**Kick-off: robot vacuum with mop pad**

A consumer brand wants us to build, under contract and in its colours, a robot that vacuums and wet-mops in one pass. Its customers live in flats with hard floors, pets and low furniture. Plan for 50,000 a year, at no more than 90 dollars ex works without the dock.

What it must do:

- Pass under furniture 100 mm high. Its rigid parts fit a 340 mm circle. Dry mass 2.6 kg at most.
- Map rooms, also in the dark, and clean along skirting boards.
- Suction 2,000 Pa with the inlet shut; at least 300 ml of dust; exhaust through a washable H13 filter.
- At least 180 ml of water, in adjustable doses, wiped over a band at least 230 mm wide. No dripping when it stands or is carried.
- Run two hours at a mean 18 W, and recharge within six.
- Cross 2 mm tile lips, and keep driving with one wheel over a 15 mm dip. Stop at stairs.
- Notice a touch of 5 N on the front half.
- Survive a child's foot, 300 N, on top.
- Let the owner change the battery with an ordinary screwdriver, without cutting glue.

It must use the brand's existing dock. That gives 19 V, 0.6 A through two sprung contacts, 78.6 mm apart and 41.5 mm behind the robot's front edge. They press up with 3 N each and need flat landings at least 15 mm square. The dock sends a 38 kHz infrared beam.

Expect damp, grit and hair.

We have a toolroom, presses, plastics and rubber moulding, die casting, board assembly, coating and final assembly. Our regular suppliers cover motors, cells, optics, textiles, filters, turned and sintered parts, springs, sheet metal and packaging.

The designer's answer:

**What fills the circle**

The 100 mm height and the 340 mm circle decide most of the layout. I aim for 90 mm and a body 290 mm across its bumper, so that a mop still fits behind. Mapping in the dark rules out a plain camera, so I buy a laser scanner. It needs a clear view all round, above everything else.

Over the dust bin, the scanner would stand on a lid at 67.7 mm. Its own 29.5 mm and a 3.5 mm cap make 100.7 mm, which is too high, and it would have to come off to empty the bin. I put it at the rear over the fan instead. The fan fills 36.5 to 56 mm, the scanner's base starts at 57 with its motor hanging beside the fan, and its cap ends at 90. The cap stands on four slim posts, which leave an 8.5 mm slit to look through.

The bin takes the middle, between the wheels. Battery and main board lie ahead of it, and the water tank lies under the raised rear.

**Picking up dirt on hard floors only**

A driven roller brush would lift more from carpet, but it costs another motor and gearbox and winds up hair. With hard floors and 90 dollars, I choose a plain mouth, 68 x 15 mm, with a soft scraper behind it. Two side brushes sweep dirt inward. Bent by the floor, their tips run on a 69 mm radius from centres 86 mm off the middle, so they reach 155 mm to the side, 10 mm past the bumper. A 5,500 rpm motor through 36.9:1 gives 149 rpm.

A 57 mm fan wheel at 18,000 rpm has a tip speed of 54 m/s. Density times speed squared is 3,460 Pa, so 2,000 Pa asks for a pressure coefficient of 0.58. That is reasonable, but the supplier's curve must show it. I buy the fan complete with motor and driver, and seat it in a soft jacket.

Air passes from the mouth into the bin, then through a mesh and the pleated H13 filter at the bin's rear wall. The filter therefore comes out with the dust, for washing. A foam frame seals it round the outlet.

**Wheels that follow the floor**

Fixed wheels would lose grip in a dip, because the caster and the mop would carry the robot. Each wheel therefore sits on a swinging arm 46.3 mm long, which drops 25.5°, or 20 mm at the tyre. The motor lies on the pivot, so its leads only twist.

The spring is stretched by 23.6 mm at 0.48 N/mm, which gives 11.4 N. On a 32 mm lever that is 8 N at the tyre. With about 4 N on the caster, each wheel carries (22.6 - 4) / 2 = 9.3 N, less the cloth's share, which must be measured. If that is small, the arm normally rests on its upper stop. In a 15 mm dip the spring still presses with about 4.6 N.

Brushless wheel motors would be quieter, but the cost aim favours brushed ones with moulded gears. 4,800 rpm through 52.4:1 gives 92 rpm, or 0.3 m/s on a 62 mm tyre. A 2 mm lip needs 9.3 N x 11 mm = 0.10 N m per wheel. The driver limits the current to 0.33 A, and 0.33 A x 0.024 N m/A x 52.4 x 0.6 efficiency gives 0.25 N m. At that torque the last gear pair carries 0.25 / 0.0144 = 17 N. Over 3.7 mm of face at module 0.8, with a form factor of 0.3, that is about 20 MPa at peak and 8 at the rated 0.1 N m, which acetal bears, as it yields at about 60.

The foot is the hard case for the axle. A web in the wheel housing stands right over it, under the deck, and passes the load through the arm to the wheel. If one wheel takes all 300 N, 10.5 mm from the middle of the bush, the 5 mm steel axle sees 300 x 10.5 / 12.3 = 256 MPa. The arms are PC-ABS, and the axle runs in sintered bronze.

**Water without drips**

Wicks under an open tank would keep dripping while the robot stands. A water pump in the body would need a wet joint at every refill. I keep the tank sealed and pump air into it, so only air crosses the joint. A duckbill valve opens at 1 kPa and four slit valves at 3 kPa, so the pump must give 4 kPa. Its duty sets the dose. Slit valves for 2 kPa would be too weak: held on its side, a full tank puts 204 mm of water, 2.0 kPa, on the lowest one. The cloth is 257 mm wide and covers the wheel tracks.

The duckbill shuts the air in after a run, and those 3 kPa would add to the water's own pressure. A membrane over a 3 mm hole in the tank's top therefore passes air but no water. It lets out 20 ml a minute at 3 kPa, which a pump of 100 ml a minute outruns. The worst case is a tank with a third of its room full of air, 83 ml. Its pressure must fall to 1.8 kPa before the valves hold on the side as well, which takes about 4 s.

**Feeling and seeing**

The bumper moves back by 4 mm and floats 2.5 mm sideways. Two sprung levers hold it out. Each spring pulls with about 4.4 N, and the levers turn that into 2.7 N in all for a straight hit. Their flags leave the light barriers after about 0.9 mm.

Three infrared sensors look down at the rim. The front one leads the caster's contact by 37 mm, which leaves 0.12 s to stop at 0.3 m/s. Light barriers over the arms notice a wheel that drops by 14 mm. Behind the bumper's dark window sit obstacle sensors and two receivers for the dock's beam.

**Energy**

Four cells give 14.4 V x 2.9 Ah = 41.8 Wh, or 2.3 hours at 18 W. Cells of the same size with 2.55 Ah would last 2.04 hours, a margin of only 2%, which ageing soon takes. Eight cells would need 5.8 / 0.6 = 9.7 hours on this dock, which breaks the six-hour limit.

**Making 50,000 a year**

At this volume a 20,000-dollar mould adds 40 cents a piece in its first year, so the body's two shells are moulded ABS with 2.5 mm walls. The body splits at 46 mm, so that chassis and top shell each open in one main direction. Their outer walls get 1° of draft and most ribs 0.6°.

Gears, latches and levers are acetal, because they slide dry. Tyres are moulded onto their hubs, and the charging pads are stamped brass with their carriers moulded round them. The wheel axles are cold headed. Foam seals, cloth and battery pads are die cut. I buy the motors, fan, scanner, pump, cells, filters, valves, the tank's vent and standard pins and screws.

**Leads, assembly and service**

Signal leads and those of the pump and speaker plug in from above, and the other power leads at the board's edges. Sockets of one series and size share one pin-out, so a swap cannot burn anything. It can still swap functions, so the last test on the line must work each sensor and motor singly. Leads to the rear run over the wheel housings, and those to the top shell have loops.

Gear arms and brush gearboxes are built first. The chassis then takes pads, sensors, scraper, caster, duct and fan, followed by arms, gearboxes, battery and board. The top shell closes it, and the bumper is hung and held by its lower strip. Brushes, bin and tank come out without tools.

**Check against the brief**

- Height: met, 90 mm of 100. Circle: met, 302 mm of 340 round the tank and its latches. Mass: not shown; 2.3 kg of 2.6 is a budget, and the parts must be added up.
- Mapping: to be tested. Skirting: met for reach, 10 mm past the side.
- Suction and H13 exhaust: to be tested.
- Dust: met. The room ahead of the filter is about 2,850 mm² x 140 mm, less 15 ml for the grip, or 384 ml against 300.
- Water: met by estimate. 21,000 mm² x 12 mm is 250 ml gross, of which I expect 215 to be fillable, against 180.
- Dosing: to be tested, since the pump must also make good what the vent lets out. Wiped band: met, 257 mm against 230.
- Dripping: to be tested. Held on its side, a full tank puts 2.0 kPa on the lowest valve, which opens at 3 kPa. Tilted within about 4 s of the pump's last stroke, the tank can still drip, and detergent in the water could wet the vent's membrane. A drop that splashes into the vent's hole and stays there would also keep the air in, and the tank could then drip long after a run. It needs a vent that opens as the pump stops and that no drop can block.
- Two hours: to be tested. The cells' rated energy lasts 2.3 hours at 18 W, a margin of 16%, which is used up once the cells have lost 14% with age. The fan alone can draw 18 W, so full suction runs shorter.
- Recharge: 2.9 / 0.6 = 4.8 hours plus the final taper, about 5.7, without the electronics' share of the dock's 11.4 W, which must be worked out; to be tested.
- Lips: the lowest hard part of the brushes clears 2.3 mm; crossing with the wet cloth is to be tested. Dip: missed. The arm has 20 mm of travel, but the drop barriers stop the motors at 14. They must move back by 2 mm, to trip at 17; grip to be tested. Stairs: to be tested.
- Touch: 2.7 N straight on; corners and friction to be tested.
- Foot: to be tested. Soft C10C can yield below the axle's 256 MPa, so its strength must be specified. The lid sags onto the bin, the arm's lid relies on small pins and screws, and the turret's 2 mm cap has 1.5 mm to sag before it hits the scanner; these must be calculated first.
- Battery: met, with no glue, but it takes 18 screws, because the strip, top shell and main board come off first. I accept that for the compact stack.
- Dock: met for size and place, with landings 17 mm square. Contact is to be tested: 6 N from below is more than the caster's 4 N, so the nose may lift. The sprung contacts follow it, though: about the wheels, 4 N x 98.8 mm / 108.5 mm leaves 3.6 N on the landings, or 1.8 N each. Whether that carries 0.6 A, also with a full tank, which lightens the nose, must still be shown; otherwise the nose needs ballast. Homing on the beam is to be tested.
- Cost: not costed; a priced parts list must show the 90 dollars. The plain mouth, brushed motors and moulded gears serve it.
- Damp, grit and hair: to be tested. Felt guards the brush spindles, but seals for the wheel bushes and caster must still be worked out.

design.py (build123d, millimetres) builds the pieces and their assembly, and ends with product, the parts list, where each made piece names the folder of its shop programs. Its other words: bodies: what moves as one, the first standing still; joins: how the copies of a body hold; joints: a tree, each at 0 in the pose drawn; flexible: thin and springy; stops: copies that meet at the end of a range; couples: gears, screws, belts and cables; followers: pushed along until they touch; rolls: how it runs on the floor; springs: their two ends; cables: drawn only; order: each copy with the way it comes from, and how far; show: about six seconds of the product at work; along: threaded on before the wire is fixed; tube: a soft hose that may be pinched shut; limbs: a latch, tab or flap that bends as part of its piece; yearly: how many are made in a year; spec: the ratings, loads, sizes and flows of such a product; drives: what moves each axis. Part 1 of 4:

FILE: design.py
"""Round vacuuming and mopping robot with a laser scanner. The front is -y; left and right are the sides marked L (-x) and R (+x)."""

import functools
import math

from build123d import *


# Moulding and screws
DRAFT, RIB_DRAFT = 1, 0.6
WALL, THIN, RIB, PEG_D = 2.5, 1.8, 1.6, 3
SEAM, RUN, TIGHT = 0.25, 0.2, 0.04  # gap round a cover, play of a moulded bearing, interference of a press fit
BIG_PILOT, BIG_CLEAR, BIG_BOSS, BIG_LENGTH = 2.3, 3.2, 6, 9.5  # thread-forming screw 2.9
SMALL_PILOT, SMALL_CLEAR, SMALL_BOSS, SMALL_HEAD, SMALL_LENGTH, LONG_LENGTH = 1.7, 2.4, 4.6, 4.5, 6.5, 9.5  # thread-forming screw 2.2
LEAD_IN, PIN_TIGHT, HARD_PILOT = 0.3, 0.02, 1.85  # the last for the small screw in PC-ABS
SIDES = {"left": -1, "right": 1}

# Body
BUMPER_R, REAR_R, FRONT_R = 145, 144.3, 137.2
FLOOR_Z, LEDGE_Z = 9, 14.5  # heights
SPLIT_Z, DECK_Z, TOP_Z, DECK_EDGE = 46, 72, 90, 3
CEILING_Z, INSIDE_Z, TRIM_Z = DECK_Z - WALL, FLOOR_Z + WALL, DECK_Z + WALL
TRIM_R, TRIM_PEGS = 140, [(40, -108), (112, -22), (120, 40), (66, 108)]
PEG_FLOAT = 0.25  # each peg stands in a radial slot, which centres the panel however it shrinks
SPRUE_AT, SPRUE_RELIEF = (0, -45), (8, 0.6)  # the panel is relieved over the deck's gate mark
BELLY_R, RAMP_R, RAMP_Z, LEDGE_SEAM = 130.5, 124.5, 12.5, 17  # the last is the angle of two seams across the ledge
WING_Y, WING_SLANT = 6.5, 33  # where the rear half ends beside the bumper
STEP_Y, STEP_Z = 40, 18.5  # the underside steps up over the tank
REAR_Z = STEP_Z + WALL
SHELL_SCREWS = [(58.3, -103.5), (105, 52), (90, 95)]
SHELL_BORE, SHELL_SEAT_Z = 7.2, 43.5
VENT_X, VENT_PITCH, VENT_COUNT, VENT_W, VENT_Z = 40, 6, 7, 3, (27, 42)
BAFFLE_Y = 113  # wall of the exhaust chamber

# Bumper
BUMPER_T, BUMPER_END_Y, BUMPER_TRAVEL, BUMPER_FLANGE_R, SHELF_R = 3, -2.5, 4, 135, 130.5
STRIP_R, STRIP_Z, STRIP_TOP, STRIP_SEAT = 134.7, 10.7, 14.2, 12.7
STRIP_SCREW_R, STRIP_ANGLES, STRIP_BOSS_TOP = 141.8, (11.4, 50.5, 84.4), 21
SCALLOP_D, SCALLOP_RADII, SCALLOP_TOP = 17, (140, 144.7, 144.7), 23
BUMPER_PLAY, NOSE_X, NOSE_Y = 2.5, 131, (-18.5, -4.5)  # sideways float, and where the strip's noses run
WINDOW_W, WINDOW_Z = 42, (48, 58)  # half width of the infrared window
LEVER_AT, LEVER_Z, LEVER_T, LEVER_W, LEVER_JOURNAL = (92, -86), 55, 4, 4, 4.6
FINGER_X, ELBOW_Y, TAIL_Y, LEVER_SPRING_Y, LEVER_POST_X = 70, -104, -48, -73, 62
LEVER_LUG, LEVER_POST, POST_TOE = (3.4, 1.2), 2.4, 2.5  # the spring's two anchors
LEVER_SPRING = dict(wire=0.55, outer=4.5, active_coils=22, free_length=17)
SENSOR_W, SENSOR_GAP, SENSOR_DEPTH, SENSOR_T, SENSOR_EAR, SENSOR_SCREW = 13, 5.5, 8, 4, 1.5, 15.5  # slotted light barrier
SENSOR_BEAM, FLAG_COVER = 2.5, 0.8  # the beam lies so far inside the slot, and a lever's flag reaches so far past it

# Underside fittings
CLIFF_R, CLIFF_ANGLES, CLIFF_L, CLIFF_W, CLIFF_Z, CLIFF_H, POD = 131, (-75.8, 0, 75.8), 26, 6.6, 11, 12.6, 2
PANE, PANE_X, PANE_Z = (10.2, 4.2, 1), 6.6, 1
CLIFF_EAR, CLIFF_EAR_T, CLIFF_EYE_X, CLIFF_PLUG_X = (16.2, 0.8), 1.5, 4.2, 9.3
PAD_AT, PAD, PAD_T, PAD_TAB, PAD_TAB_H, CARRIER = (39.3, -103.5), 17, 0.4, 4, 7, 23
MOUTH_W, MOUTH_Y, HOOD_Z, SILL_Z, HOOD_SLANT = 34.2, (-31, -16), 42, 26, 10
SCRAPER_Y, SCRAPER_X, SCRAPER_TIP, SCRAPER_T = -15.4, 33.3, (51.5, -34.5), 1
HOLDER_Z, HOLDER_SIDE_Y, HOLDER_REAR, HOLDER_PEGS = 6.4, -19, (37, -4), [(x, -9.5) for x in (-26, 0, 26)]

# Caster
CASTER_Y, CASTER_WELL, CASTER_ROOF, CASTER_BOSS_Z, CASTER_TRAIL = -100.3, 44, 36, 45, 6.5
FORK_D, FORK_Z, FORK_RIM_Z, FORK_HOOD_Z = 40, 9.8, 24, 28.2
ROLLER_D, ROLLER_W, ROLLER_END_D, ROLLER_CORE_D, ROLLER_AXLE, ROLLER_NECK = 26.5, 21.5, 20.5, 17.5, (3, 30), 2.85
STEM_D, STEM_HEAD, STEM_GROOVE, STEM_TOP = 5, (8, 1.2), (4, 45.2, 0.75), 47.5

# Gears: module, pinion and wheel of each stage from the motor on
SHIFT, BACKLASH, PIN_D, PIN_L, SHORT_PIN_L = 0.3, 0.14, 2, 14, 12
WHEEL_STAGES = [(0.5, 10, 40), (0.5, 12, 48), (0.8, 11, 36)]
BRUSH_STAGES = [(0.5, 10, 32), (0.5, 10, 32), (0.5, 10, 36)]
WHEEL_SHAFTS, BRUSH_SHAFTS = ([sum(m * (a + b) / 2 for m, a, b in stages[:k]) for k in range(4)] for stages in (WHEEL_STAGES, BRUSH_STAGES))
WHEEL_RATIO, BRUSH_RATIO = (math.prod(b / a for m, a, b in stages) for stages in (WHEEL_STAGES, BRUSH_STAGES))
MOTOR_SCREWS, MOTOR_NOSE, PINION_W = [(0, -8.5), (0, 8.5)], 6.4, 3.5
WHEEL_MOTOR, BRUSH_MOTOR = (24.4, 31), (32, 19.5)

# Drive wheels and their arms
WHEEL_X, WHEEL_Y, TYRE_D, TYRE_W, LUGS, LUG_H, RIM_D = 92.5, 5, 62, 16, 24, 1.8, 52
AXLE_Z, PIVOT_Z, ARM_L, DROP_ANGLE = TYRE_D / 2, 28, WHEEL_SHAFTS[3], 25.5
ARM_RISE = math.degrees(math.asin((AXLE_Z - PIVOT_Z) / ARM_L))
PIVOT_Y = WHEEL_Y - ARM_L * math.cos(math.radians(ARM_RISE))
ARM_X, ARM_W, ARM_SPLIT, ARM_R, ARM_END_R = 101.5, 15, 11, 12.6, 17.2
ARM_SCREWS = [(ARM_L - 2, -19.5), (28, 17.5), (8, 15)]
SLEEVE_D, SLEEVE_L, JOURNAL_D, TRUNNION_D, TYRE_GAP = 29.5, 19.6, 28, 6, 1.5
GEAR_1_Z, GEAR_2_Z, GEAR_3_Z, GEAR_HUB_Z = 2.2, 5.5, 9, (4.2, 10.7)
AXLE_D, AXLE_SEAT_D, AXLE_END_D, AXLE_Z0, AXLE_STEP_Z, AXLE_Z1 = 5, 6, 4.5, -12, -4.5, 14.8
BUSH_D, BUSH_L, BUSH_FLANGE, BUSH_FLATS = 8, 3, (10, 1), 8.6
HORN_L, HORN_W, HORN_T, HORN_LEAN, HOOK_Y = 33, 6.5, 4, 12, 19  # the arm's spring lever
ARM_SPRING = dict(wire=0.8, outer=6.5, active_coils=40, free_length=39.5)
BAY_X, BAY_Y = (81.6, 103.8, 117.3), (-56.4, 23.4, 37.2)
OPENING_X, OPENING_Y = (81.5, 98.4, 104, 118.5), (-35.5, -29.7, 21.3, 37)
COVER_X, COVER_Y, COVER_NOTCH, COVER_CORNER = 55, (-62, -20.2), (116, -49.5), 8
COVER_SCREWS, COVER_SEAT_Z, COVER_BOSS = [(69, -58.5), (117, -55.3)], 12.8, 6.4
HOUSING_SCREWS, HOUSING_EAR, HOOD_R, LEAD_GUIDES = [(92, -61.5), (111, 30)], 3.5, 33, (86.5, 101)
ROOF_Z, STOP_W = 50.4, 2.4  # the housing over the arm

# Side brushes
BRUSH_AT, BRUSH_R, BRUSH_TURN = (86, -84), 70, {"left": 65, "right": 108}
DISH_Z, DISH_R, RECESS_D, RECESS_Z = 12, (21, 35), 30, 15
HUB_D, HUB_Z, HUB_STEP_Z, HUB_TOP, SLEEVE_R, TUFT_ROOT, TUFT_W, TUFT_T = 25, 4, 6.5, 13.8, 28, 15, 4, 1.4
ARM_ROOT_Z, BRUSH_DROOP = 10, 13  # off the floor, the bristles hang 6 below it
DRIVE, DRIVE_L, DRIVE_SLIT = (4.6, 4.2), 7, 1.8  # the spindle's slit end
BEAD, BEAD_W, BEAD_Z = 4.8, 2.4, (0.4, 1.3, 1.6, 2.2)  # across the two beads; foot, crest and root of each
CASE_Z, CASE_R, CASE_H, CASE_LID, CASE_TURN, CASE_EARS = 17, 12.6, 11.8, 2.4, 10, [(16, -16), (16, 16)]
BRUSH_GEAR_Z, BRUSH_SHAFT_D, CASE_SPIGOT = (5.4, 2), 6, 9

# Dust bin, lid and fan
WELL_X, WELL_Y, WELL_FRONT_Z = 75, (-21, 63.5), 63.4
BIN_X, BIN_REAR, BIN_Z, BIN_STEP, BIN_KNEE_Z, BIN_TOP, BIN_WALL = 72, 61.3, 12, (36.3, 21.3), 52, 64.5, 1.5
SEAL_GAP, SEAL_T, SEAL_W, GASKET_GAP, GASKET_T, GASKET_W = 2.2, 3, 2.5, 1.4, 2, 3
OUTLET_W, OUTLET_Z, PANEL_W = 33, (25.5, 33.5), 41
FILTER_W, FILTER_H, FILTER_T, FILTER_TAB, PLEATS, MESH_T, MESH_Y = 55, 40, 12, (24, 9, 1.5), 46, 2, 43.6
BIN_HINGE, BIN_PIN, BIN_KNUCKLE, BIN_OPEN, BIN_LIP_H = (58.3, 69), (2, 8), 2.4, 250, 6
CATCH_W, CATCH_T, CATCH_BARB, CATCH_Z = 18, 1.3, (12, 0.8), 53.5
GRIP_Y, GRIP, GRIP_Z, RAIL, RAIL_PLAY = 22.5, (60, 24), 58.5, (2.4, 2.2), 0.9  # the grip, the latch and the rails lie in one plane
LATCH_W, LATCH_T, LATCH_TIP, LATCH_TRAVEL, LATCH_SCREWS = 18, 1.6, 77.1, 2.6, [(x, GRIP_Y) for x in (42, 64)]
SCOOP_X, SCOOP_Y, SCOOP_Z = 93, (34, 59), 62
HINGE_Y, HINGE_Z, HINGE_D, HINGE_L, HINGE_GAP, HINGE_SWING, GUTTER_Z = -24, 70.4, 3, 16, 4.8, 6, 65.2
LID_REAR, LID_BAY_R, LID_SEAM, MAGNET, MAGNET_AT = 76, 38, 0.3, (6, 1.5), (62, 70.5)
FAN_Y, FAN_D, FAN_Z, FAN_H, FAN_EYE, JACKET, SNOUT = 103.5, 64, 36.5, 19.5, 30, 1.8, (34, 12, 31)
IMPELLER_D, FAN_RPM = 57, 18000  # the blower's wheel, and its speed with the inlet shut
DUCT_SCREWS, DUCT_EAR_Z = [(-40.5, FAN_Y - 8), (40.5, FAN_Y - 8)], 26
DUCT_FOOT, DUCT_SEAL_T = REAR_Z + 1, 1.5

# Scanner, boards and buttons
SCANNER_Z, SCANNER_D, SCANNER_H, HEAD_D, HEAD_Z, SCANNER_EAR_R, SCANNER_EARS = 57, 68, 10.5, 56, (68, 86.5), 39, (0, 135, 225)
TURRET_D, TURRET_SKIRT_Z, TURRET_LEG_R, TURRET_LEGS = 74, 83, 31.3, (45, 135, 225, 315)
BOARD_Z, BOARD_T, BOARD_W, BOARD_Y, BOARD_SCREWS = 54, 1.6, 50, (-115, -24), [(x * s, y) for x, y in ((15, -110), (26, -28.5)) for s in (-1, 1)]
FRONT_BOARD_Y, FRONT_BOARD_Z, FRONT_BOARD, FRONT_SCREW_X, FRONT_PLUG = -123, 57, (80, 12, 1.2), 36, (21.6, 4)
SHROUD_R, SHROUD_Y, SHROUD_Z, SHROUD_T, BEACON_CELL, EYE_CELL = 136.8, -120.3, 46.6, 1.2, 8.4, 5.6
BUTTON_X, BUTTON_Y, BUTTON_D, BUTTON_ARM, BUTTON_T = 11, -85, 13, 16, 1.2
BUTTON_BOARD_Z, BUTTON_BOARD, BUTTON_SCREW_X, SWITCH_H = 64.5, (52, 18, 1.2), 22.5, 5.3
CLIFF_BOARD, PLUG_X, PLUG_H, EDGE_PLUG_Z, EDGE_PLUG_DEPTH, EDGE_PLUG_PITCH = (25, 6, 1), 46, 5.7, 3, 4, 2
PLUGS = {  # the keyed upright sockets on the main board, for signals
    **{f"{name} {what}": (s * PLUG_X, y) for name, s in SIDES.items() for what, y in (("drop", -62.5), ("bumper", -69.2), ("cliff", -100.5))},
    "buttons": (-PLUG_X, -89.5), "front sensors": (PLUG_X, -90), "front cliff": (-PLUG_X, -108),
    "speaker": (-37.5, -105), "pump": (-21, -58), "scanner": (-21, -69)}
EDGE_PLUGS = {  # the mouths of those for power, which face outward at its edges
    **{f"{name} {what}": (s * BOARD_W, y) for name, s in SIDES.items() for what, y in (("wheel", -50), ("brush", -77.5))},
    "battery": (-BOARD_W, -33), "fan": (BOARD_W, -33), "dock": (44, BOARD_Y[0])}
PACK_Y, PACK, CELL_D, PACK_PAD, PACK_FOAM = -54.7, (69, 37, 37), 18.5, 1.1, 1.5  # the foam squeezed and free
PACK_SCREW_X, PACK_EAR_Z = 41, 34
SPEAKER_AT, SPEAKER = (-63, 107), (28, 5)
PUMP_AT, PUMP, PUMP_Z, PUMP_FOOT_Z, PUMP_SCREW_Y, PORT_AT, PORT_SEAL = (-78, 80), (15.5, 34), 37, 27, 11, (-45, 80), (10, 4, 2)
PORT_Z, VALVE_D, VALVE_FLANGE = STEP_Z + 1, 4, (7, 0.8)

# Mop module
TANK_R, TANK_X, TANK_Y, TANK_Z, TANK_SPLIT, TANK_TOP = 150.5, 131.5, 40.5, 2.6, 16.4, 18.2
CLOTH_R, CLOTH_X, CLOTH_T, BINDING_W, NOTCH = 145.3, 128.5, 3, 3.2, (21, 7, 123)  # the tank squeezes the cloth until the roller bears
KEY_Y, KEY_W, KEY_X, KEY_TRAVEL, KEY_SEAT_X, PAWL = 57.8, 21.5, (124.5, 135), 3, 116, (3, 6, 20.8)
KEY_SPRING = dict(wire=0.45, outer=5, active_coils=9, free_length=23)
TONGUE_X, TONGUE_L, TONGUE_TAPER, HOOK_W, HOOK_Z = (120, 130), 24, (3.5, 8), 6, (21.3, 23.3)
MOP_ROLLER_Y, MOP_ROLLER, MOP_PIN, DRY_BAY = 138, (9, 5.2), (2, 10), (10, 129)
MOP_NECK = 1.85  # the roller's pin clicks past it
FILL_AT, FILL_D, CAP_D, CAP_TAIL, DRIP_X, DRIP_Y = (70, 80), 14, 22, 20, (-75, -25, 25, 75), 64.5
CAP_FLOOR, FILL_VENT = 1.2, 3  # the floor under the cap; slots in the neck let the air out as the tank fills
TANK_VENT_AT, TANK_VENT = (0, 85), (8, 0.5, 3)  # the membrane's diameter and thickness, and the hole under it
TAPE, EDGE_TAPE, TAPE_T = (30, 90, 72, 97), (250, 16), 0.5


# Sketches and features that all pieces use
def disc(d, *places):
    with BuildSketch() as sketch:
        with Locations(*(places or [(0, 0)])):
            Circle(d / 2)
    return sketch.sketch


def outline(*corners):
    """A polygon; a third number rounds that corner."""
    with BuildSketch() as sketch:
        with BuildLine():
            Polyline(*[c[:2] for c in corners], close=True)
        make_face()
        for x, y, radius in (c for c in corners if len(c) > 2 and c[2]):
            fillet(sketch.vertices().sort_by_distance((x, y, 0))[0], radius)
    return sketch.sketch


def rect(x0, x1, y0, y1, radius=0):
    return outline((x0, y0, radius), (x1, y0, radius), (x1, y1, radius), (x0, y1, radius))


def centred(length, width, radius=0):
    return rect(-length / 2, length / 2, -width / 2, width / 2, radius)


def bar(a, b, width):
    """A bar with round ends from a to b."""
    with BuildSketch() as sketch:
        middle = (Vector(a) + Vector(b)) / 2
        SlotCenterPoint(middle, Vector(b), width)
    return sketch.sketch


def pair(half):
    with BuildSketch() as sketch:
        add(half)
        mirror(about=Plane.YZ)
    return sketch.sketch


def grown(shape, by):
    with BuildSketch() as sketch:
        add(shape)
        offset(amount=by, kind=Kind.INTERSECTION)
    return sketch.sketch


def mirrored(points):
    return [(side * x, y) for x, y in points for side in SIDES.values()]


def symmetric(*right):
    """A polygon from the corners of its right half."""
    return outline(*right, *[(-c[0], *c[1:]) for c in reversed(right) if c[0]])


def polar(radius, angle, centre=(0, 0)):
    return centre[0] + radius * math.cos(math.radians(angle)), centre[1] + radius * math.sin(math.radians(angle))


def lean(height, angle=DRAFT):
    return height * math.tan(math.radians(angle))


def drafted(sketch, start, end, angle=DRAFT, plane=Plane.XY):
    """The sketch extruded from start to end along the plane's normal, narrowing by the draft angle as it goes."""
    way, solids = math.copysign(1, end - start), []
    for face in sketch.faces():
        with BuildPart() as prism:
            extrude(Pos(0, 0, start) * face, amount=abs(end - start), dir=(0, 0, way))
            if angle:
                draft([f for f in prism.faces() if abs(f.normal_at().Z) < 0.5], Plane((0, 0, start), z_dir=(0, 0, way)), angle)
        solids += [solid.transform_shape(plane.reverse_transform) for solid in prism.solids()]
    return Part(solids)


def pad(*extrusion, **how):
    add(drafted(*extrusion, **how))


def pocket(*extrusion, **how):
    add(drafted(*extrusion, **how), mode=Mode.SUBTRACT)


def holes(d, places, start, end, angle=RIB_DRAFT):
    pocket(disc(d, *places), start, end, angle if abs(end - start) > 3.5 else 0)


def bores(d, places, start, end, angle=RIB_DRAFT):
    """Holes with a lead-in at their start."""
    holes(d, places, start, end, angle)
    pocket(disc(d + 2 * LEAD_IN, *places), start, start + math.copysign(LEAD_IN + 0.1, end - start), 45)


def pegs(d, places, start, end):
    """Pegs with a lead-in at their end."""
    shoulder = end - math.copysign(LEAD_IN, end - start)
    pad(disc(d, *places), start, shoulder, 0)
    pad(disc(d, *places), shoulder, end, 45)


def turned(*profile):
    """A profile of (radius, height[, fillet]) revolved about z."""
    with BuildPart() as solid:
        revolve(Plane.XZ * outline(*profile), Axis.Z)
    return solid.part


def opposite(right, about=Plane.YZ):
    with BuildPart() as left:
        add(right)
        mirror(about=about, mode=Mode.REPLACE)
    return left.part


def teeth(module, count, driven):
    """Involute teeth of 20 degrees. A pinion has a tooth on +x, a driven wheel a gap on -x."""
    shift, pressure = -SHIFT if driven else SHIFT, math.radians(20)
    pitch = module * count / 2
    base, tip, root = pitch * math.cos(pressure), pitch + module * (1 + shift), pitch - module * (1.25 - shift)
    involute = lambda a: math.tan(a) - a
    half = lambda r: math.degrees((math.pi / 2 + 2 * shift * math.tan(pressure) - BACKLASH / 2) / count + involute(pressure) - involute(math.acos(min(base / r, 1))))
    foot = base if base > root + 0.05 else root
    edges = []
    for k in range(count):
        middle = 360 * k / count + driven * (180 + 180 / count)
        rising, falling = ([polar(r, middle + way * half(r)) for r in (root, foot, 0.6 * foot + 0.4 * tip, tip)] for way in (-1, 1))
        edges += [Edge.make_three_point_arc(*flank[1:]) for flank in (rising, falling)]
        edges += [Edge.make_line(*flank[:2]) for flank in (rising, falling) if foot > root]
        edges += [Edge.make_line(rising[3], falling[3]), Edge.make_line(falling[0], polar(root, middle + 360 / count - half(root)))]
    return Sketch([Face(Wire(edges))])


def pinion_teeth(stage):
    return teeth(stage[0], stage[1], False)


def wheel_teeth(stage):
    return teeth(stage[0], stage[2], True)


# Places that several pieces share
ALONG_Y = Plane((0, 0, 0), x_dir=(-1, 0, 0), z_dir=(0, 1, 0))  # sketches in (-x, z), extruded along y
STRIP_SCREWS = mirrored([polar(STRIP_SCREW_R, a - 90) for a in STRIP_ANGLES])
CLIFF_PLACES = [Rot(0, 0, a) * Pos(0, -CLIFF_R) for a in CLIFF_ANGLES]
CLIFF_SCREWS, CLIFF_EAR_Z = [tuple((place * Pos(*CLIFF_EAR)).position)[:2] for place in CLIFF_PLACES], CLIFF_Z + CLIFF_H - CLIFF_EAR_T
TURRET_SCREWS = [polar(TURRET_LEG_R, a, (0, FAN_Y)) for a in TURRET_LEGS]
SCANNER_SCREWS = [polar(SCANNER_EAR_R, a, (0, FAN_Y)) for a in SCANNER_EARS]
PUMP_SCREWS = [(PUMP_AT[0], PUMP_AT[1] + way * PUMP_SCREW_Y) for way in (-1, 1)]
PACK_SCREWS, PACK_TOP = mirrored([(PACK_SCREW_X, PACK_Y)]), INSIDE_Z + PACK[2] + 2 * PACK_PAD
LEVER_SENSOR_X, LEVER_EYE_X = LEVER_AT[0] - LEVER_W / 2 - 1.5, LEVER_AT[0] - LEVER_W / 2 - LEVER_LUG[0]
LEVER_SPRING_Z = LEVER_Z + LEVER_T - LEVER_LUG[1] / 2
HORN_X = ARM_X + ARM_SPLIT - HORN_T / 2
HORN_EYE = polar(HORN_L, 90 + HORN_LEAN, (PIVOT_Y, PIVOT_Z))
ROOF_TOP, DROP_SENSOR_Y = ROOF_Z + RIB, PIVOT_Y + 3.2
ARM_PLACE = {name: Plane((s * ARM_X, PIVOT_Y, PIVOT_Z), x_dir=(0, *polar(1, ARM_RISE)), z_dir=(s, 0, 0)).location for name, s in SIDES.items()}
CASE_PLACE = {name: Pos(s * BRUSH_AT[0], BRUSH_AT[1], CASE_Z) * Rot(0, 0, -90 + s * (90 - CASE_TURN)) * Pos(-BRUSH_SHAFTS[3], 0) for name, s in SIDES.items()}
CASE_SCREWS = [tuple((place * Pos(*ear)).position)[:2] for place in CASE_PLACE.values() for ear in CASE_EARS]
CASE_EAR_Z = CASE_Z + CASE_H - THIN


def hood_face(z, clear=0):
    """y of the slanted face that the bin's inlet seals on."""
    return MOUTH_Y[1] + 2 + clear - lean(z - SILL_Z, HOOD_SLANT)


def slanted(clear):
    """The plane of that face, with its origin at the sill and its normal toward the bin."""
    return Plane((0, hood_face(SILL_Z, clear), SILL_Z), x_dir=(-1, 0, 0), z_dir=(0, *polar(1, HOOD_SLANT)))


def behind_bumper(inset, reach):
    """All that lies behind the two slanted ends of the rear half, which run in as far as x = reach."""
    y = lambda x: WING_Y + inset / math.cos(math.radians(WING_SLANT)) - lean(REAR_R - x, WING_SLANT)
    return symmetric((reach, y(reach)), (160, y(160)), (160, 160))


# Chassis
def dish(inset):
    """The hollow in the underside round a side brush."""
    flat, rim = DISH_R
    run = lean(1, math.degrees(math.atan((rim - flat) / (DISH_Z - FLOOR_Z))))
    return turned((0, DISH_Z + inset), (flat, DISH_Z + inset, 18), (rim + 3 * run, FLOOR_Z - 3 + inset), (0, FLOOR_Z - 3 + inset))


def cliff_outline(more):
    return Sketch() + [place * centred(CLIFF_L + 2 * more, CLIFF_W + 2 * more, 1 + more) for place in CLIFF_PLACES]


def nose_room(more):
    """The hollows in which the noses of the bumper's strip move sideways."""
    x, (front, rear) = NOSE_X - BUMPER_PLAY - 0.2 - more, NOSE_Y
    return pair(rect(x, FRONT_R + 10, front - more, rear + more, 2 + more))


@functools.cache
def belly(inset):
    """The chassis as one solid, or with an inset the room inside it."""
    top = SPLIT_Z + inset
    with BuildPart() as solid:
        pad(disc(2 * (REAR_R - inset)) & behind_bumper(inset, RAMP_R - 6), top, FLOOR_Z + inset)
        pad(disc(2 * (FRONT_R - inset)), top, LEDGE_Z + inset)
        add(turned((0, FLOOR_Z + inset), (RAMP_R - inset / 5, FLOOR_Z + inset), (BELLY_R - inset, RAMP_Z + 0.7 * inset),
                   (BELLY_R - inset + 0.2, REAR_Z), (0, REAR_Z)))
        pocket(rect(-160, 160, STEP_Y - inset, 160), 0, STEP_Z + inset, RIB_DRAFT)
        pocket(nose_room(inset), FLOOR_Z, LEDGE_Z + inset, RIB_DRAFT)
        with Locations(*mirrored([BRUSH_AT])):
            add(dish(inset), mode=Mode.SUBTRACT)
    return solid.part


def bay_outline(more=0):
    (inner, middle, outer), (front, step, rear) = BAY_X, BAY_Y
    return outline((inner - more, front - more), (outer + more, front - more), (outer + more, step + more),
                   (middle + more, step + more), (middle + more, rear + more), (inner - more, rear + more))


def wheel_opening():
    (inner, notch, middle, outer), (front, tyre, step, rear) = OPENING_X, OPENING_Y
    return outline((inner, tyre - 1), (notch - 1, tyre - 1), (notch - 1, front - 1), (outer, front - 1),
                   (outer, step, 2), (middle, step, 2), (middle, rear, 2), (inner, rear, 1))


def cover_outline(more):
    (inner, notch, _, outer), (front, tyre, _, _) = OPENING_X, OPENING_Y
    x, y0, y1, radius = COVER_X - more, COVER_Y[0] - more, COVER_Y[1] + more, COVER_CORNER + more
    edge = inner - SEAM + 2 * more
    return outline((x, y0, radius), (126, y0), (126, COVER_NOTCH[1] + more), (COVER_NOTCH[0] + more, COVER_NOTCH[1] + more), (outer - 1 + more, front + more),
                   (notch + more, front + more), (notch + more, tyre + more), (edge, tyre + more), (edge, y1), (x, y1, radius))


@functools.cache
def cover_space(more):
    """What the right wheel cover takes of the underside."""
    with BuildPart() as space:
        pad(cover_outline(more), LEDGE_Z, FLOOR_Z - 1, -RIB_DRAFT)
        add(belly(WALL), mode=Mode.SUBTRACT)
        pad(disc(COVER_BOSS + 2 * more, *COVER_SCREWS), LEDGE_Z, FLOOR_Z + 2, -RIB_DRAFT)
    return space.part


def mouth_room():
    return drafted(rect(-MOUTH_W, MOUTH_W, *MOUTH_Y, 2.5), FLOOR_Z - 1, HOOD_Z, RIB_DRAFT)


def inlet_window():
    return drafted(rect(-MOUTH_W + 3.5, MOUTH_W - 3.5, MOUTH_Y[1] - 0.6, MOUTH_Y[1] + 6), SILL_Z, HOOD_Z + 6, -RIB_DRAFT)


def scallops():
    """Room for the bumper's bosses."""
    return drafted(disc(SCALLOP_D, *mirrored([polar(r, a - 90) for r, a in zip(SCALLOP_RADII, STRIP_ANGLES)])), LEDGE_Z - 1, SCALLOP_TOP, 3)


def pawl_ways():
    """The channel along which each tank latch slides in, flared at its mouth, and the pocket that the pawl springs into."""
    play, (thick, wide, top) = 0.6, PAWL
    inner, outer, front, rear = KEY_X[0] - KEY_TRAVEL - play, KEY_X[0] - KEY_TRAVEL + thick + play, KEY_Y - wide / 2 - 0.3, KEY_Y + wide / 2 + 0.3
    way = outline((inner, front), (outer + KEY_TRAVEL, front), (outer + KEY_TRAVEL, rear), (outer, rear), (outer, rear + 4), (outer + 3, rear + 14), (inner, 85))
    return drafted(pair(way), STEP_Z - 1, top + 0.4, 0)


def tongue_notches():
    """The ways of the tank's tongues through the step, each with a chamfer under it."""
    inner, outer, sill, mouth = TONGUE_X[0] - 0.3, TONGUE_X[1] + 0.3, TANK_SPLIT - 0.15, STEP_Y + 0.4
    with BuildPart() as notches:
        pad(pair(rect(inner, outer, STEP_Y - WALL - 0.5, mouth)), sill, REAR_Z + 1, -RIB_DRAFT)
        for side in SIDES.values():
            pad(outline((mouth - 1.9, sill), (mouth, sill), (mouth, sill - 1.9)), side * inner, side * outer, 0, Plane.YZ)
    return notches.part


def rear_slots(reach=REAR_R + 5):
    """Vents, and the slot for the tank's hook."""
    with BuildPart() as slots:
        for x in (side * (VENT_X + k * VENT_PITCH) for k in range(VENT_COUNT) for side in SIDES.values()):
            wall = math.sqrt(REAR_R**2 - x**2)
            pad(rect(x - VENT_W / 2, x + VENT_W / 2, *VENT_Z, 1), wall - 5.5, reach, -RIB_DRAFT, plane=ALONG_Y)
        pad(rect(-HOOK_W - 0.4, HOOK_W + 0.4, REAR_Z + 0.1, HOOK_Z[1] + 0.5), REAR_R - 4.5, reach, -RIB_DRAFT, plane=ALONG_Y)
        ramp = outline((REAR_R - 2.4, REAR_Z + 0.2), (REAR_R, REAR_Z - 1.4), (reach, REAR_Z - 1.4), (reach, REAR_Z + 0.2))
        pad(ramp, -HOOK_W - 0.3, HOOK_W + 0.3, 0, Plane.YZ)
    return slots.part


def bin_guides():
    """Two ribs on each side of the well, whose tops slope toward the bin and flare away from each other."""
    slot, inner, top = RAIL[0] / 2 + RAIL_PLAY, BIN_X + 0.4, WELL_FRONT_Z
    with BuildPart() as guides:
        pad(pair(rect(inner, WELL_X + 0.5, GRIP_Y - slot - RIB, GRIP_Y + slot + RIB) - rect(0, 80, GRIP_Y - slot, GRIP_Y + slot)), top, INSIDE_Z - 0.5, -RIB_DRAFT)
        pocket(symmetric((inner - 0.5, top - 5), (WELL_X, top), (WELL_X, top + 1)), GRIP_Y - 10, GRIP_Y + 10, 0, ALONG_Y)
        pocket(Pos(GRIP_Y, top) * symmetric((slot - 0.3, -8), (slot + 1.1, 0.1)), -WELL_X, WELL_X, 0, Plane.YZ)
    return guides.part


def make_chassis():
    caster, brushes, shell = (0, CASTER_Y), mirrored([BRUSH_AT]), mirrored(SHELL_SCREWS)
    with BuildPart() as chassis:
        add(belly(0))
        pad(disc(RECESS_D + 2.6, *brushes), LEDGE_Z + 1, DISH_Z)
        pad(cliff_outline(POD), LEDGE_Z + 1, CLIFF_Z)
        add(belly(WALL), mode=Mode.SUBTRACT)
        # wells for the brush hubs and the caster
        pad(disc(RECESS_D + 2.4, *brushes), DISH_Z + 1, CASE_Z)
        pad(disc(CASTER_WELL + 4.4, caster), INSIDE_Z - 1, CASTER_ROOF + 2.2)
        pad(disc(STEM_D + 5, caster), CASTER_ROOF + 1, CASTER_BOSS_Z)
        # suction hood with its slanted sealing face, and the walls of the bin well
        side = outline((MOUTH_Y[0] - 3, INSIDE_Z - 1), (hood_face(SILL_Z - 4) + 0.2, INSIDE_Z - 1),
                       (hood_face(SILL_Z - 4), SILL_Z - 4), (hood_face(HOOD_Z + 4), HOOD_Z + 4),
                       (hood_face(HOOD_Z + 4) - 1.6, HOOD_Z + 4), (hood_face(HOOD_Z + 4) - 1.8, HOOD_Z + 2.2), (MOUTH_Y[0] - 3, HOOD_Z + 2.2))
        add(drafted(side, -50, 50, 0, Plane.YZ) & drafted(rect(-MOUTH_W - 2.2, MOUTH_W + 2.2, MOUTH_Y[0] - 2.2, 0, 3), INSIDE_Z - 1, HOOD_Z + 5, RIB_DRAFT))
        pad(rect(-WELL_X - 1, WELL_X + 1, WELL_Y[0] - 1.4, WELL_Y[0]), WELL_FRONT_Z, INSIDE_Z - 0.5, -RIB_DRAFT)
        walls = rect(-WELL_X - RIB, WELL_X + RIB, WELL_Y[0] - 1.4, WELL_Y[1] + RIB) - rect(-WELL_X, WELL_X, HINGE_Y - 5, WELL_Y[1])
        add(drafted(walls, CEILING_Z, INSIDE_Z - 0.5, -RIB_DRAFT) - drafted(rect(-100, 100, STEP_Y - 1, 100), 0, STEP_Z + 1, 0))
        pocket(rect(-PANEL_W, PANEL_W, WELL_Y[1] - 2, WELL_Y[1] + 4), OUTLET_Z[0], DECK_Z, -RIB_DRAFT)
        pocket(rect(WELL_X - 2, WELL_X + 4, GRIP_Y - LATCH_W / 2 - 1.5, SCOOP_Y[1]), BIN_TOP, DECK_Z, -DRAFT)
        pocket(rect(WELL_X - 2, WELL_X + 4, SCOOP_Y[0] - 1.8, SCOOP_Y[1] + 1.8), SCOOP_Z - 1.7, DECK_Z, -DRAFT)
        pocket(rect(-80, 80, HINGE_Y - 5, HINGE_Y + 4.5), WELL_FRONT_Z, DECK_Z, -DRAFT)
        add(bin_guides())
        # collars round the wheel bays, with the saddles of the arms
        collar = drafted(pair(bay_outline(RIB) - bay_outline()), PIVOT_Z, INSIDE_Z - 0.5, -RIB_DRAFT)
        add(collar)
        pad(disc(BIG_BOSS, *mirrored(HOUSING_SCREWS)) + pair(bar(HOUSING_SCREWS[0], (HOUSING_SCREWS[0][0], BAY_Y[0] - 1.2), 1.6)),
            PIVOT_Z, INSIDE_Z - 0.5, -RIB_DRAFT)
        pad(disc(SMALL_BOSS + 0.4, *mirrored(COVER_SCREWS)) + pair(bar(COVER_SCREWS[0], CASE_SCREWS[3], 2.4)), REAR_Z, DISH_Z + 1, -RIB_DRAFT)
        pocket(disc(JOURNAL_D + RUN, (PIVOT_Y, PIVOT_Z)), BAY_X[0] - 2.5, BAY_X[0] + 1, 0, Plane.YZ)
        pocket(disc(JOURNAL_D + RUN, (PIVOT_Y, PIVOT_Z)), -BAY_X[0] + 2.5, -BAY_X[0] - 1, 0, Plane.YZ)
        pocket(disc(TRUNNION_D + RUN, (PIVOT_Y, PIVOT_Z)), -BAY_X[2] - 3, BAY_X[2] + 3, 0, Plane.YZ)
        # bosses, battery pocket, speaker seat, air nipple and exhaust baffle
        pad(disc(SHELL_BORE + 4, *shell[:2]), INSIDE_Z - 0.2, SPLIT_Z + 1)
        pad(disc(SHELL_BORE + 4, *shell[2:]), REAR_Z - 0.2, SPLIT_Z + 1)
        pad(disc(BIG_BOSS, *CASE_SCREWS), CASE_EAR_Z, DISH_Z + 1, -RIB_DRAFT)
        pad(disc(BIG_BOSS, *BOARD_SCREWS[:2]), BOARD_Z, CASTER_ROOF + 1, -RIB_DRAFT)
        pad(disc(BIG_BOSS, *BOARD_SCREWS[2:]), BOARD_Z, HOOD_Z + 1, -RIB_DRAFT)
        pad(disc(SMALL_BOSS, *DUCT_SCREWS), DUCT_EAR_Z, REAR_Z - 1, -RIB_DRAFT)
        pad(disc(SMALL_BOSS, *PUMP_SCREWS), PUMP_FOOT_Z, REAR_Z - 1, -RIB_DRAFT)
        pack = Pos(0, PACK_Y) * centred(PACK[0] + 1, PACK[1] + 1)
        pad((grown(pack, 1.4) - pack) - rect(-PACK[0] / 2 + 12, PACK[0] / 2 - 12, -100, PACK_Y) - rect(-50, 50, PACK_Y + 12, 0),
            PIVOT_Z - 2, INSIDE_Z - 0.5, -RIB_DRAFT)
        pad(pair(rect(20, 21.2, PACK_Y + PACK[1] / 2 + 0.5, MOUTH_Y[0] - 1)), PIVOT_Z - 2, INSIDE_Z - 0.5, -RIB_DRAFT)
        pad(disc(BIG_BOSS, *PACK_SCREWS), PACK_EAR_Z, INSIDE_Z - 0.5, -RIB_DRAFT)
        pad(pair(rect(PACK[0] / 2 + 1, PACK_SCREW_X - 2, PACK_Y - 0.7, PACK_Y + 0.7)), PIVOT_Z - 2, INSIDE_Z - 0.5, -RIB_DRAFT)
        pad(disc(SPEAKER[0] + 3, SPEAKER_AT) - disc(SPEAKER[0] + 0.2, SPEAKER_AT), REAR_Z - 1, REAR_Z + 2.5, 0)
        with Locations(PORT_AT):
            add(turned((0, REAR_Z - 1), (1.8, REAR_Z - 1), (1.72, REAR_Z + 4), (1.93, REAR_Z + 4.1), (1.65, REAR_Z + 6), (0, REAR_Z + 6)))
        cliff_bosses = Sketch() + [place * bar(CLIFF_EAR, (CLIFF_EAR[0], CLIFF_EAR[1] - 1.5), SMALL_BOSS) for place in CLIFF_PLACES]
        pad(cliff_bosses + bar(CLIFF_SCREWS[0], (-BAY_X[2] - RIB, CLIFF_SCREWS[0][1]), RIB), CLIFF_EAR_Z, LEDGE_Z + 2, -RIB_DRAFT)
        add(drafted(rect(FAN_D / 2 + 6, 100, BAFFLE_Y - 1.4, BAFFLE_Y), SPLIT_Z, REAR_Z - 1, -RIB_DRAFT) & belly(WALL / 2))
        # openings in the underside
        add(mouth_room(), mode=Mode.SUBTRACT)
        add(inlet_window(), mode=Mode.SUBTRACT)
        rim_groove = rect(-MOUTH_W - 2, MOUTH_W + 2, MOUTH_Y[0] - 1.7, 0, 4) - rect(-MOUTH_W - 1.3, MOUTH_W + 1.3, MOUTH_Y[0] - 1, 1, 3.3)
        pocket(rim_groove - rect(-50, 50, MOUTH_Y[1] - 4, 2), FLOOR_Z - 1, FLOOR_Z + 0.4, 0)
        pocket(pair(Rot(0, 0, LEDGE_SEAM) * rect(-0.3, 0.3, -FRONT_R - 1, -BELLY_R - 0.4)), LEDGE_Z - 0.5, LEDGE_Z + 0.3, 0)
        pocket(disc(CASTER_WELL, caster), FLOOR_Z - 0.1, CASTER_ROOF)
        bores(STEM_D + RUN + 0.1, [caster], CASTER_ROOF, CASTER_BOSS_Z)
        pocket(disc(RECESS_D, *brushes), DISH_Z - 1, RECESS_Z)
        bores(CASE_SPIGOT + RUN, brushes, CASE_Z, RECESS_Z)
        pocket(pair(wheel_opening()), FLOOR_Z - 1, INSIDE_Z, 0)
        add([cover_space(SEAM), opposite(cover_space(SEAM))], mode=Mode.SUBTRACT)
        pocket(pair(Pos(*PAD_AT) * centred(CARRIER + 2 * SEAM, CARRIER + 2 * SEAM, 4 + SEAM)), FLOOR_Z - 1, INSIDE_Z + 1, 0)
        pocket(cliff_outline(0), FLOOR_Z, SPLIT_Z + 1, -RIB_DRAFT)
        add([scallops(), pawl_ways(), tongue_notches(), rear_slots()], mode=Mode.SUBTRACT)
        holes(SHELL_BORE, shell[:2], FLOOR_Z - 0.1, SHELL_SEAT_Z, DRAFT)
        holes(SHELL_BORE, shell[2:], STEP_Z - 0.1, SHELL_SEAT_Z, DRAFT)
        holes(BIG_CLEAR, shell, SHELL_SEAT_Z - 0.5, SPLIT_Z + 0.5)
        holes(BIG_BOSS + 0.3, shell, SPLIT_Z, SPLIT_Z + 2)
        holes(PEG_D + 0.1, HOLDER_PEGS, FLOOR_Z - 0.5, INSIDE_Z + 0.5)
        holes(PORT_SEAL[0] + 0.6, [PORT_AT], STEP_Z - 1, PORT_Z)
        holes(1.4, [PORT_AT], REAR_Z + 6, STEP_Z, -RIB_DRAFT)
        # pilot holes
        bores(BIG_PILOT, mirrored(HOUSING_SCREWS[:1]), PIVOT_Z, LEDGE_Z + 1)
        bores(BIG_PILOT, mirrored(HOUSING_SCREWS[1:]), PIVOT_Z, INSIDE_Z)
        bores(BIG_PILOT, CASE_SCREWS, CASE_EAR_Z, LEDGE_Z + 0.5)
        bores(BIG_PILOT, PACK_SCREWS, PACK_EAR_Z, INSIDE_Z + 0.5)
        bores(BIG_PILOT, BOARD_SCREWS[:2], BOARD_Z, CASTER_ROOF + 2.5)
        bores(BIG_PILOT, BOARD_SCREWS[2:], BOARD_Z, HOOD_Z + 2)
        bores(SMALL_PILOT, mirrored(COVER_SCREWS), LEDGE_Z, REAR_Z - 0.9)
        bores(SMALL_PILOT, CLIFF_SCREWS, CLIFF_EAR_Z, CLIFF_EAR_Z - 5.7)
        bores(SMALL_PILOT, DUCT_SCREWS, DUCT_EAR_Z, REAR_Z - 0.8)
        bores(SMALL_PILOT, PUMP_SCREWS, PUMP_FOOT_Z, REAR_Z - 0.5)
    return chassis.part


def make_wheel_cover_right():
    with BuildPart() as cover:
        add(cover_space(0))
        add(belly(0), mode=Mode.INTERSECT)
        pad(disc(COVER_BOSS, *COVER_SCREWS), LEDGE_Z, COVER_SEAT_Z, -RIB_DRAFT)
        holes(SMALL_HEAD, COVER_SCREWS, COVER_SEAT_Z, FLOOR_Z - 1, -RIB_DRAFT)
        holes(SMALL_CLEAR, COVER_SCREWS, COVER_SEAT_Z - 0.5, LEDGE_Z + 0.5)
    return cover.part


def make_wheel_cover_left():
    return opposite(make_wheel_cover_right())


# Top shell, lid, turret and buttons
@functools.cache
def dome(inset):
    """The top shell as one solid, or with an inset the room inside it."""
    low, top, shelf = SPLIT_Z - inset, DECK_Z - inset, CEILING_Z - 0.2 - inset
    rear, front = REAR_R - inset, FRONT_R - inset
    with BuildPart() as solid:
        add(turned((0, low), (rear, low), (rear - lean(top - low), top, DECK_EDGE - inset), (0, top)))
        add(drafted(behind_bumper(inset, FRONT_R), low, DECK_Z + 1), mode=Mode.INTERSECT)
        add(turned((0, low), (front, low), (front - lean(shelf - low), shelf), (SHELF_R - inset, shelf), (SHELF_R - inset - 0.2, top), (0, top)))
    return solid.part


def skirt_notches():
    """Ways through the front skirt for the infrared beams and the bumper levers."""
    with BuildPart() as notches:
        pad(rect(-WINDOW_W, WINDOW_W, -145, -125), SPLIT_Z - 1, WINDOW_Z[1] + 2)
        pad(pair(rect(FINGER_X - 7, FINGER_X + 4, -125, -110)), SPLIT_Z - 1, LEVER_Z + LEVER_T + 1)
    return notches.part


def well_opening(front, rear):
    return rect(-WELL_X - LID_SEAM, WELL_X + LID_SEAM, front, rear, 1)


def scoop_outline(more=0):
    """A hollow beside the lid, in which a fingertip gets under its edge."""
    front, rear = SCOOP_Y[0] - more, SCOOP_Y[1] + more
    return outline((WELL_X - 1, front), (SCOOP_X + more, front, 8 + more), (SCOOP_X + more, rear, 8 + more), (WELL_X - 1, rear))


def spring_post(reach=0):
    return pair(rect(LEVER_POST_X - LEVER_POST - reach, LEVER_POST_X, LEVER_SPRING_Y - LEVER_POST / 2, LEVER_SPRING_Y + LEVER_POST / 2))


def deck_seats():
    """What is sunk into the deck: the seats of the lid's pins, the scoop, the gutter under the lid's front seam, and a window over each spring post's toe."""
    half, post, wide = (HINGE_D + RUN) / 2, LEVER_POST_X - LEVER_POST, LEVER_POST / 2 + 0.3
    with BuildPart() as seats:
        pad(pair(rect(WELL_X, WELL_X + HINGE_L / 2 + 0.3, HINGE_Y - half, HINGE_Y + half)), HINGE_Z - half, DECK_Z + 1, 0)
        pad(scoop_outline(), DECK_Z + 1, SCOOP_Z)
        pad(well_opening(HINGE_Y - HINGE_SWING, WELL_Y[0] + 1.5), DECK_Z + 1, GUTTER_Z, RIB_DRAFT)
        pad(pair(rect(post - POST_TOE - 0.6, post, LEVER_SPRING_Y - wide, LEVER_SPRING_Y + wide)), LEVER_SPRING_Z - 1, DECK_Z + 1, -RIB_DRAFT)
    return seats.part


def peg_slot(peg):
    way = peg.normalized() * PEG_FLOAT
    return bar(peg - way, peg + way, PEG_D + RUN)

def make_top_shell():
    shell, levers, buttons = mirrored(SHELL_SCREWS), mirrored([LEVER_AT]), mirrored([(BUTTON_X, BUTTON_Y)])
    sensors, gutter_x = mirrored([(LEVER_SENSOR_X - SENSOR_SCREW, TAIL_Y)]), WELL_X + LID_SEAM + RIB
    front_board, button_board, root = mirrored([(FRONT_SCREW_X, FRONT_BOARD_Y)]), mirrored([(BUTTON_SCREW_X, BUTTON_Y)]), CEILING_Z + 0.5
    with BuildPart() as top:
        add(dome(0))
        add(dome(WALL), mode=Mode.SUBTRACT)
        add(skirt_notches(), mode=Mode.SUBTRACT)
        pad(pair(rect(WELL_X, WELL_X + HINGE_L / 2 + 2, HINGE_Y - 4, HINGE_Y + 4)), root, HINGE_Z - 3.2, 0)
        pad(scoop_outline(1.5), root, SCOOP_Z - 1.5)
        pad(rect(-gutter_x, gutter_x, HINGE_Y - HINGE_SWING - RIB, WELL_Y[0] + 0.5), root, GUTTER_Z - RIB)
        # each lever spring hooks round a braced post, above its toe
        pad(spring_post(), LEVER_SPRING_Z - 2.5, root, -RIB_DRAFT)
        pad(spring_post(POST_TOE), LEVER_SPRING_Z - 2.5, LEVER_SPRING_Z - 1, 0)
        pad(pair(rect(LEVER_POST_X - 1, LEVER_POST_X + 7, LEVER_SPRING_Y - RIB / 2, LEVER_SPRING_Y + RIB / 2)), LEVER_SPRING_Z + 3.2, root, -RIB_DRAFT)
        pocket(well_opening(WELL_Y[0], WELL_Y[1] + 0.5), DECK_Z + 0.5, SCOOP_Z - 2, -RIB_DRAFT)
        add(deck_seats(), mode=Mode.SUBTRACT)
        holes(MAGNET[0] + 0.1, [MAGNET_AT], DECK_Z, DECK_Z - MAGNET[1] - 0.1)
        pocket(Sketch() + [peg_slot(Vector(peg)) for peg in mirrored(TRIM_PEGS)], CEILING_Z - 0.5, DECK_Z + 0.5, 0)
        holes(HEAD_D + 2, [(0, FAN_Y)], CEILING_Z - 0.5, DECK_Z + 0.5)
        holes(BUTTON_D + 0.6, buttons, CEILING_Z - 0.5, DECK_Z + 0.5)
        holes(SMALL_CLEAR, TURRET_SCREWS, CEILING_Z - 0.5, DECK_Z + 0.5)
        pad(disc(BIG_BOSS, *shell), SPLIT_Z, root, -RIB_DRAFT)
        pad(disc(BIG_BOSS, *SCANNER_SCREWS), SCANNER_Z + 3, root, -RIB_DRAFT)
        pad(disc(SMALL_BOSS, *front_board), FRONT_BOARD_Z, root, -RIB_DRAFT)
        pad(disc(SMALL_BOSS, *button_board), BUTTON_BOARD_Z, root, -RIB_DRAFT)
        pad(disc(SMALL_BOSS, *sensors), LEVER_Z + LEVER_T, root, -RIB_DRAFT)
        pad(disc(LEVER_JOURNAL + 2, *levers), LEVER_Z + LEVER_T + 0.1, root, -RIB_DRAFT)
        pad(disc(LEVER_JOURNAL, *levers), LEVER_Z + LEVER_T + 0.1, LEVER_Z - 0.1, RIB_DRAFT)
        pad(pair(Pos(LEVER_SENSOR_X, TAIL_Y) * Rot(0, 0, 90) * barrier_cheeks()), LEVER_Z + 1.5, root, -RIB_DRAFT)
        pegs(PEG_D, mirrored([(BUTTON_X, BUTTON_Y + BUTTON_ARM)]), root, CEILING_Z - 2.4)
        add(drafted(rect(FAN_D / 2 + 6, 100, BAFFLE_Y - 1.4, BAFFLE_Y), SPLIT_Z, root, -RIB_DRAFT) & dome(WALL / 2))
        bores(BIG_PILOT, shell, SPLIT_Z, CEILING_Z - 0.5)
        bores(BIG_PILOT, SCANNER_SCREWS, SCANNER_Z + 3, CEILING_Z)
        bores(SMALL_PILOT, front_board, FRONT_BOARD_Z, CEILING_Z)
        bores(SMALL_PILOT, button_board, BUTTON_BOARD_Z, CEILING_Z + 1)
        bores(SMALL_PILOT, sensors, LEVER_Z + LEVER_T, CEILING_Z)
        bores(SMALL_PILOT, levers, LEVER_Z - 0.1, CEILING_Z)
    return top.part


def make_trim_panel():
    """Taped on the deck and located by pegs; it covers the bumper's flange and shuts the lid's two pins in their seats."""
    with BuildPart() as trim:
        add(turned((0, DECK_Z), (TRIM_R, DECK_Z), (TRIM_R - 0.1, TRIM_Z, 1), (0, TRIM_Z)))
        pocket(lid_outline(LID_SEAM) + scoop_outline(), DECK_Z, TRIM_Z, 0)
        edge = HINGE_Y - HINGE_GAP
        undercut = outline((edge + 0.8, TRIM_Z - 0.8), (edge, TRIM_Z - 0.8), (HINGE_Y - HINGE_SWING, DECK_Z), (edge + 0.8, DECK_Z))
        pocket(undercut, -WELL_X - LID_SEAM, WELL_X + LID_SEAM, 0, Plane.YZ)  # the lid's front edge swings down here
        pocket(disc(HEAD_D + 2, (0, FAN_Y)) + [bar((0, FAN_Y), leg, SMALL_BOSS + 0.4) for leg in TURRET_SCREWS], DECK_Z, TRIM_Z, 0)
        holes(BUTTON_D + 0.6, mirrored([(BUTTON_X, BUTTON_Y)]), DECK_Z, TRIM_Z)
        holes(SPRUE_RELIEF[0], [SPRUE_AT], DECK_Z, DECK_Z + SPRUE_RELIEF[1])
        pegs(PEG_D, mirrored(TRIM_PEGS), DECK_Z, CEILING_Z - 0.3)
    return trim.part


def lid_outline(more=0):
    front = HINGE_Y - HINGE_GAP + LID_SEAM - more
    plate = outline((-WELL_X - more, front), (WELL_X + more, front), (WELL_X + more, LID_REAR + more, 3 + more), (-WELL_X - more, LID_REAR + more, 3 + more))
    return plate - disc(2 * (LID_BAY_R - more), (0, FAN_Y))


def hinge_bores(side, reach=0):
    return drafted(disc(HINGE_D - PIN_TIGHT, (HINGE_Y, HINGE_Z)), side * (WELL_X - HINGE_L / 2), side * (WELL_X + reach), 0, Plane.YZ)


def make_lid():
    """Each steel pin stands in a knuckle between two ribs, and a third rib joins the knuckles. Past the upright, the lid leans on the trim panel's edge. Two magnets hold it shut."""
    radius, inner = HINGE_D / 2 + 1.5, WELL_X - HINGE_L / 2 - 1.2
    knuckle = disc(2 * radius, (HINGE_Y, HINGE_Z)) + rect(HINGE_Y - radius, HINGE_Y + radius, HINGE_Z, DECK_Z)
    rib = outline((HINGE_Y, DECK_Z), (HINGE_Y, HINGE_Z - radius + 0.1), (HINGE_Y + 30, DECK_Z - 0.5), (HINGE_Y + 30, DECK_Z))
    with BuildPart() as lid:
        pad(lid_outline(), DECK_Z, TRIM_Z, 2)
        chamfer(lid.edges().group_by(Axis.Z)[-1].sort_by(Axis.Y)[0], 0.7)
        holes(MAGNET[0] + 0.1, [MAGNET_AT], DECK_Z, DECK_Z + MAGNET[1] + 0.1)
        pad(rect(-inner - 0.5, inner + 0.5, HINGE_Y - RIB / 2, HINGE_Y + RIB / 2), DECK_Z, HINGE_Z - radius + 0.3, RIB_DRAFT)
        for side in SIDES.values():
            pad(knuckle, side * WELL_X, side * inner, 0, Plane.YZ)
            for x in (inner, WELL_X - THIN):
                pad(rib, side * x, side * (x + THIN), 0, Plane.YZ)
            add(hinge_bores(side), mode=Mode.SUBTRACT)
    return lid.part


def make_turret_cap():
    radius, legs = TURRET_D / 2, [polar(TURRET_LEG_R, a) for a in TURRET_LEGS]
    with BuildPart() as cap:
        add(turned((0, TOP_Z), (radius - 0.3, TOP_Z, 3), (radius, TURRET_SKIRT_Z), (radius - 2, TURRET_SKIRT_Z), (radius - 2.2, TOP_Z - 2, 1), (0, TOP_Z - 2)))
        pad(disc(SMALL_BOSS, *legs), DECK_Z, TOP_Z - 1.5, -RIB_DRAFT)
        bores(SMALL_PILOT, legs, DECK_Z, TOP_Z - 1.8)
    return cap.part


def make_button():
    """A cap on a springy arm, whose ring is welded on a peg under the deck."""
    low, top = CEILING_Z - BUTTON_T, TRIM_Z + 0.3
    with BuildPart() as button:
        pad(disc(BUTTON_D + 2) + bar((0, 0), (0, BUTTON_ARM), 4) + disc(6.5, (0, BUTTON_ARM)), low, CEILING_Z, 0)
        add(turned((0, low), (BUTTON_D / 2, low), (BUTTON_D / 2 - 0.1, top, 0.8), (0, top)))
        pocket(disc(BUTTON_D - 2.6), low, top - 1.3, 2)
        pad(disc(2.2), top - 1, BUTTON_BOARD_Z + SWITCH_H)
        holes(PEG_D, [(0, BUTTON_ARM)], CEILING_Z, low)
    return button.part


# Bumper
def window_plug(more=0, reach=150):
    return drafted(rect(-WINDOW_W - more, WINDOW_W + more, WINDOW_Z[0] - more, WINDOW_Z[1] + more, 4), -130, -reach, -2, ALONG_Y)


def bumper_ring():
    outer, inner = BUMPER_R - lean(DECK_Z - STRIP_TOP, RIB_DRAFT), BUMPER_R - BUMPER_T
    return turned((inner, STRIP_TOP), (BUMPER_R, STRIP_TOP), (outer, DECK_Z - 0.2, DECK_EDGE), (BUMPER_FLANGE_R, DECK_Z - 0.2),
                  (BUMPER_FLANGE_R, CEILING_Z - 0.1), (outer - BUMPER_T, CEILING_Z - 0.1, 0.3))


def make_bumper():
    with BuildPart() as bumper:
        add(bumper_ring())
        pocket(rect(-160, 160, BUMPER_END_Y, 160), STRIP_Z, TOP_Z, 0)
        pad(disc(SMALL_BOSS, *STRIP_SCREWS), STRIP_BOSS_TOP, STRIP_TOP, RIB_DRAFT)
        bores(SMALL_PILOT, STRIP_SCREWS, STRIP_TOP, STRIP_BOSS_TOP - 1)
        add(window_plug(), mode=Mode.SUBTRACT)
    return bumper.part


def make_bumper_window():
    with BuildPart() as window:
        add(window_plug(-0.05))
        add(bumper_ring(), mode=Mode.INTERSECT)
    return window.part


def make_bumper_strip():
    """Notched round the cliff sensors and the brushes. The nose behind each side sensor is the bumper's forward stop."""
    pod_rear, reach = CLIFF_L / 2 + POD, 9.7
    with BuildPart() as strip:
        with BuildSketch(mode=Mode.PRIVATE) as plan:
            Circle(BUMPER_R)
            Circle(STRIP_R, mode=Mode.SUBTRACT)
            add(pair(CLIFF_PLACES[2] * outline((pod_rear, -8), (pod_rear, -0.3, 2), (pod_rear + 7, 1.2, 4), (pod_rear + 12, -5))))
            add(symmetric((0, -20), (STRIP_R - 6, BUMPER_END_Y - 5.8), (BUMPER_R + 1, BUMPER_END_Y + 0.3), (BUMPER_R + 1, 150), (0, 150)), mode=Mode.SUBTRACT)
            add(rect(-17.5, 17.5, -CLIFF_R - reach, -CLIFF_R + 5, 3), mode=Mode.SUBTRACT)
            add(pair(CLIFF_PLACES[2] * rect(-pod_rear - 4.8, pod_rear, -reach + 0.5, 8, 3)), mode=Mode.SUBTRACT)
            add(pair(bar((BRUSH_AT[0] + BUMPER_PLAY, BRUSH_AT[1]), (BRUSH_AT[0], BRUSH_AT[1] - BUMPER_TRAVEL), RECESS_D + 3.6)), mode=Mode.SUBTRACT)
        pad(plan.sketch, STRIP_TOP, STRIP_Z)
        holes(SMALL_HEAD, STRIP_SCREWS, STRIP_Z - 0.5, STRIP_SEAT)
        holes(SMALL_CLEAR, STRIP_SCREWS, STRIP_SEAT - 0.5, STRIP_TOP + 0.5)
        pocket(rect(-0.3, 0.3, -BUMPER_R - 1, -CLIFF_R), STRIP_Z - 1, STRIP_Z + 0.3, 0)
    return strip.part


def make_bumper_lever_right():
    """Its finger bears on the bumper, the spring pulls a thin lug on its tail, and the tail's flag leaves the barrier's beam in the first third of the stroke."""
    inside = BUMPER_R - BUMPER_T - lean(LEVER_Z + LEVER_T - STRIP_TOP, RIB_DRAFT) - LEVER_W / 2
    x, y = LEVER_AT
    tip, elbow, tail = (FINGER_X - x, -math.sqrt(inside**2 - FINGER_X**2) - y), (FINGER_X - x, ELBOW_Y - y), (0, TAIL_Y - y)
    flag, eye = rect(LEVER_SENSOR_X - SENSOR_BEAM - FLAG_COVER - x, 0, tail[1] - 1.2, tail[1] + 1.2), (LEVER_EYE_X + 1.8 - x, LEVER_SPRING_Y - y)
    with BuildPart() as lever:
        pad(disc(LEVER_JOURNAL + 4.4) + bar((0, 0), elbow, LEVER_W) + bar(elbow, tip, LEVER_W) + bar((0, 0), tail, LEVER_W) + flag, LEVER_T, 0, RIB_DRAFT)
        pad(bar(eye, (-1, eye[1]), 3.6), LEVER_T, LEVER_T - LEVER_LUG[1], 0)
        bores(LEVER_JOURNAL + RUN, [(0, 0)], LEVER_T, 0)
        holes(1.4, [eye], LEVER_T, LEVER_T - LEVER_LUG[1])
    return lever.part


def make_bumper_lever_left():
    return opposite(make_bumper_lever_right())
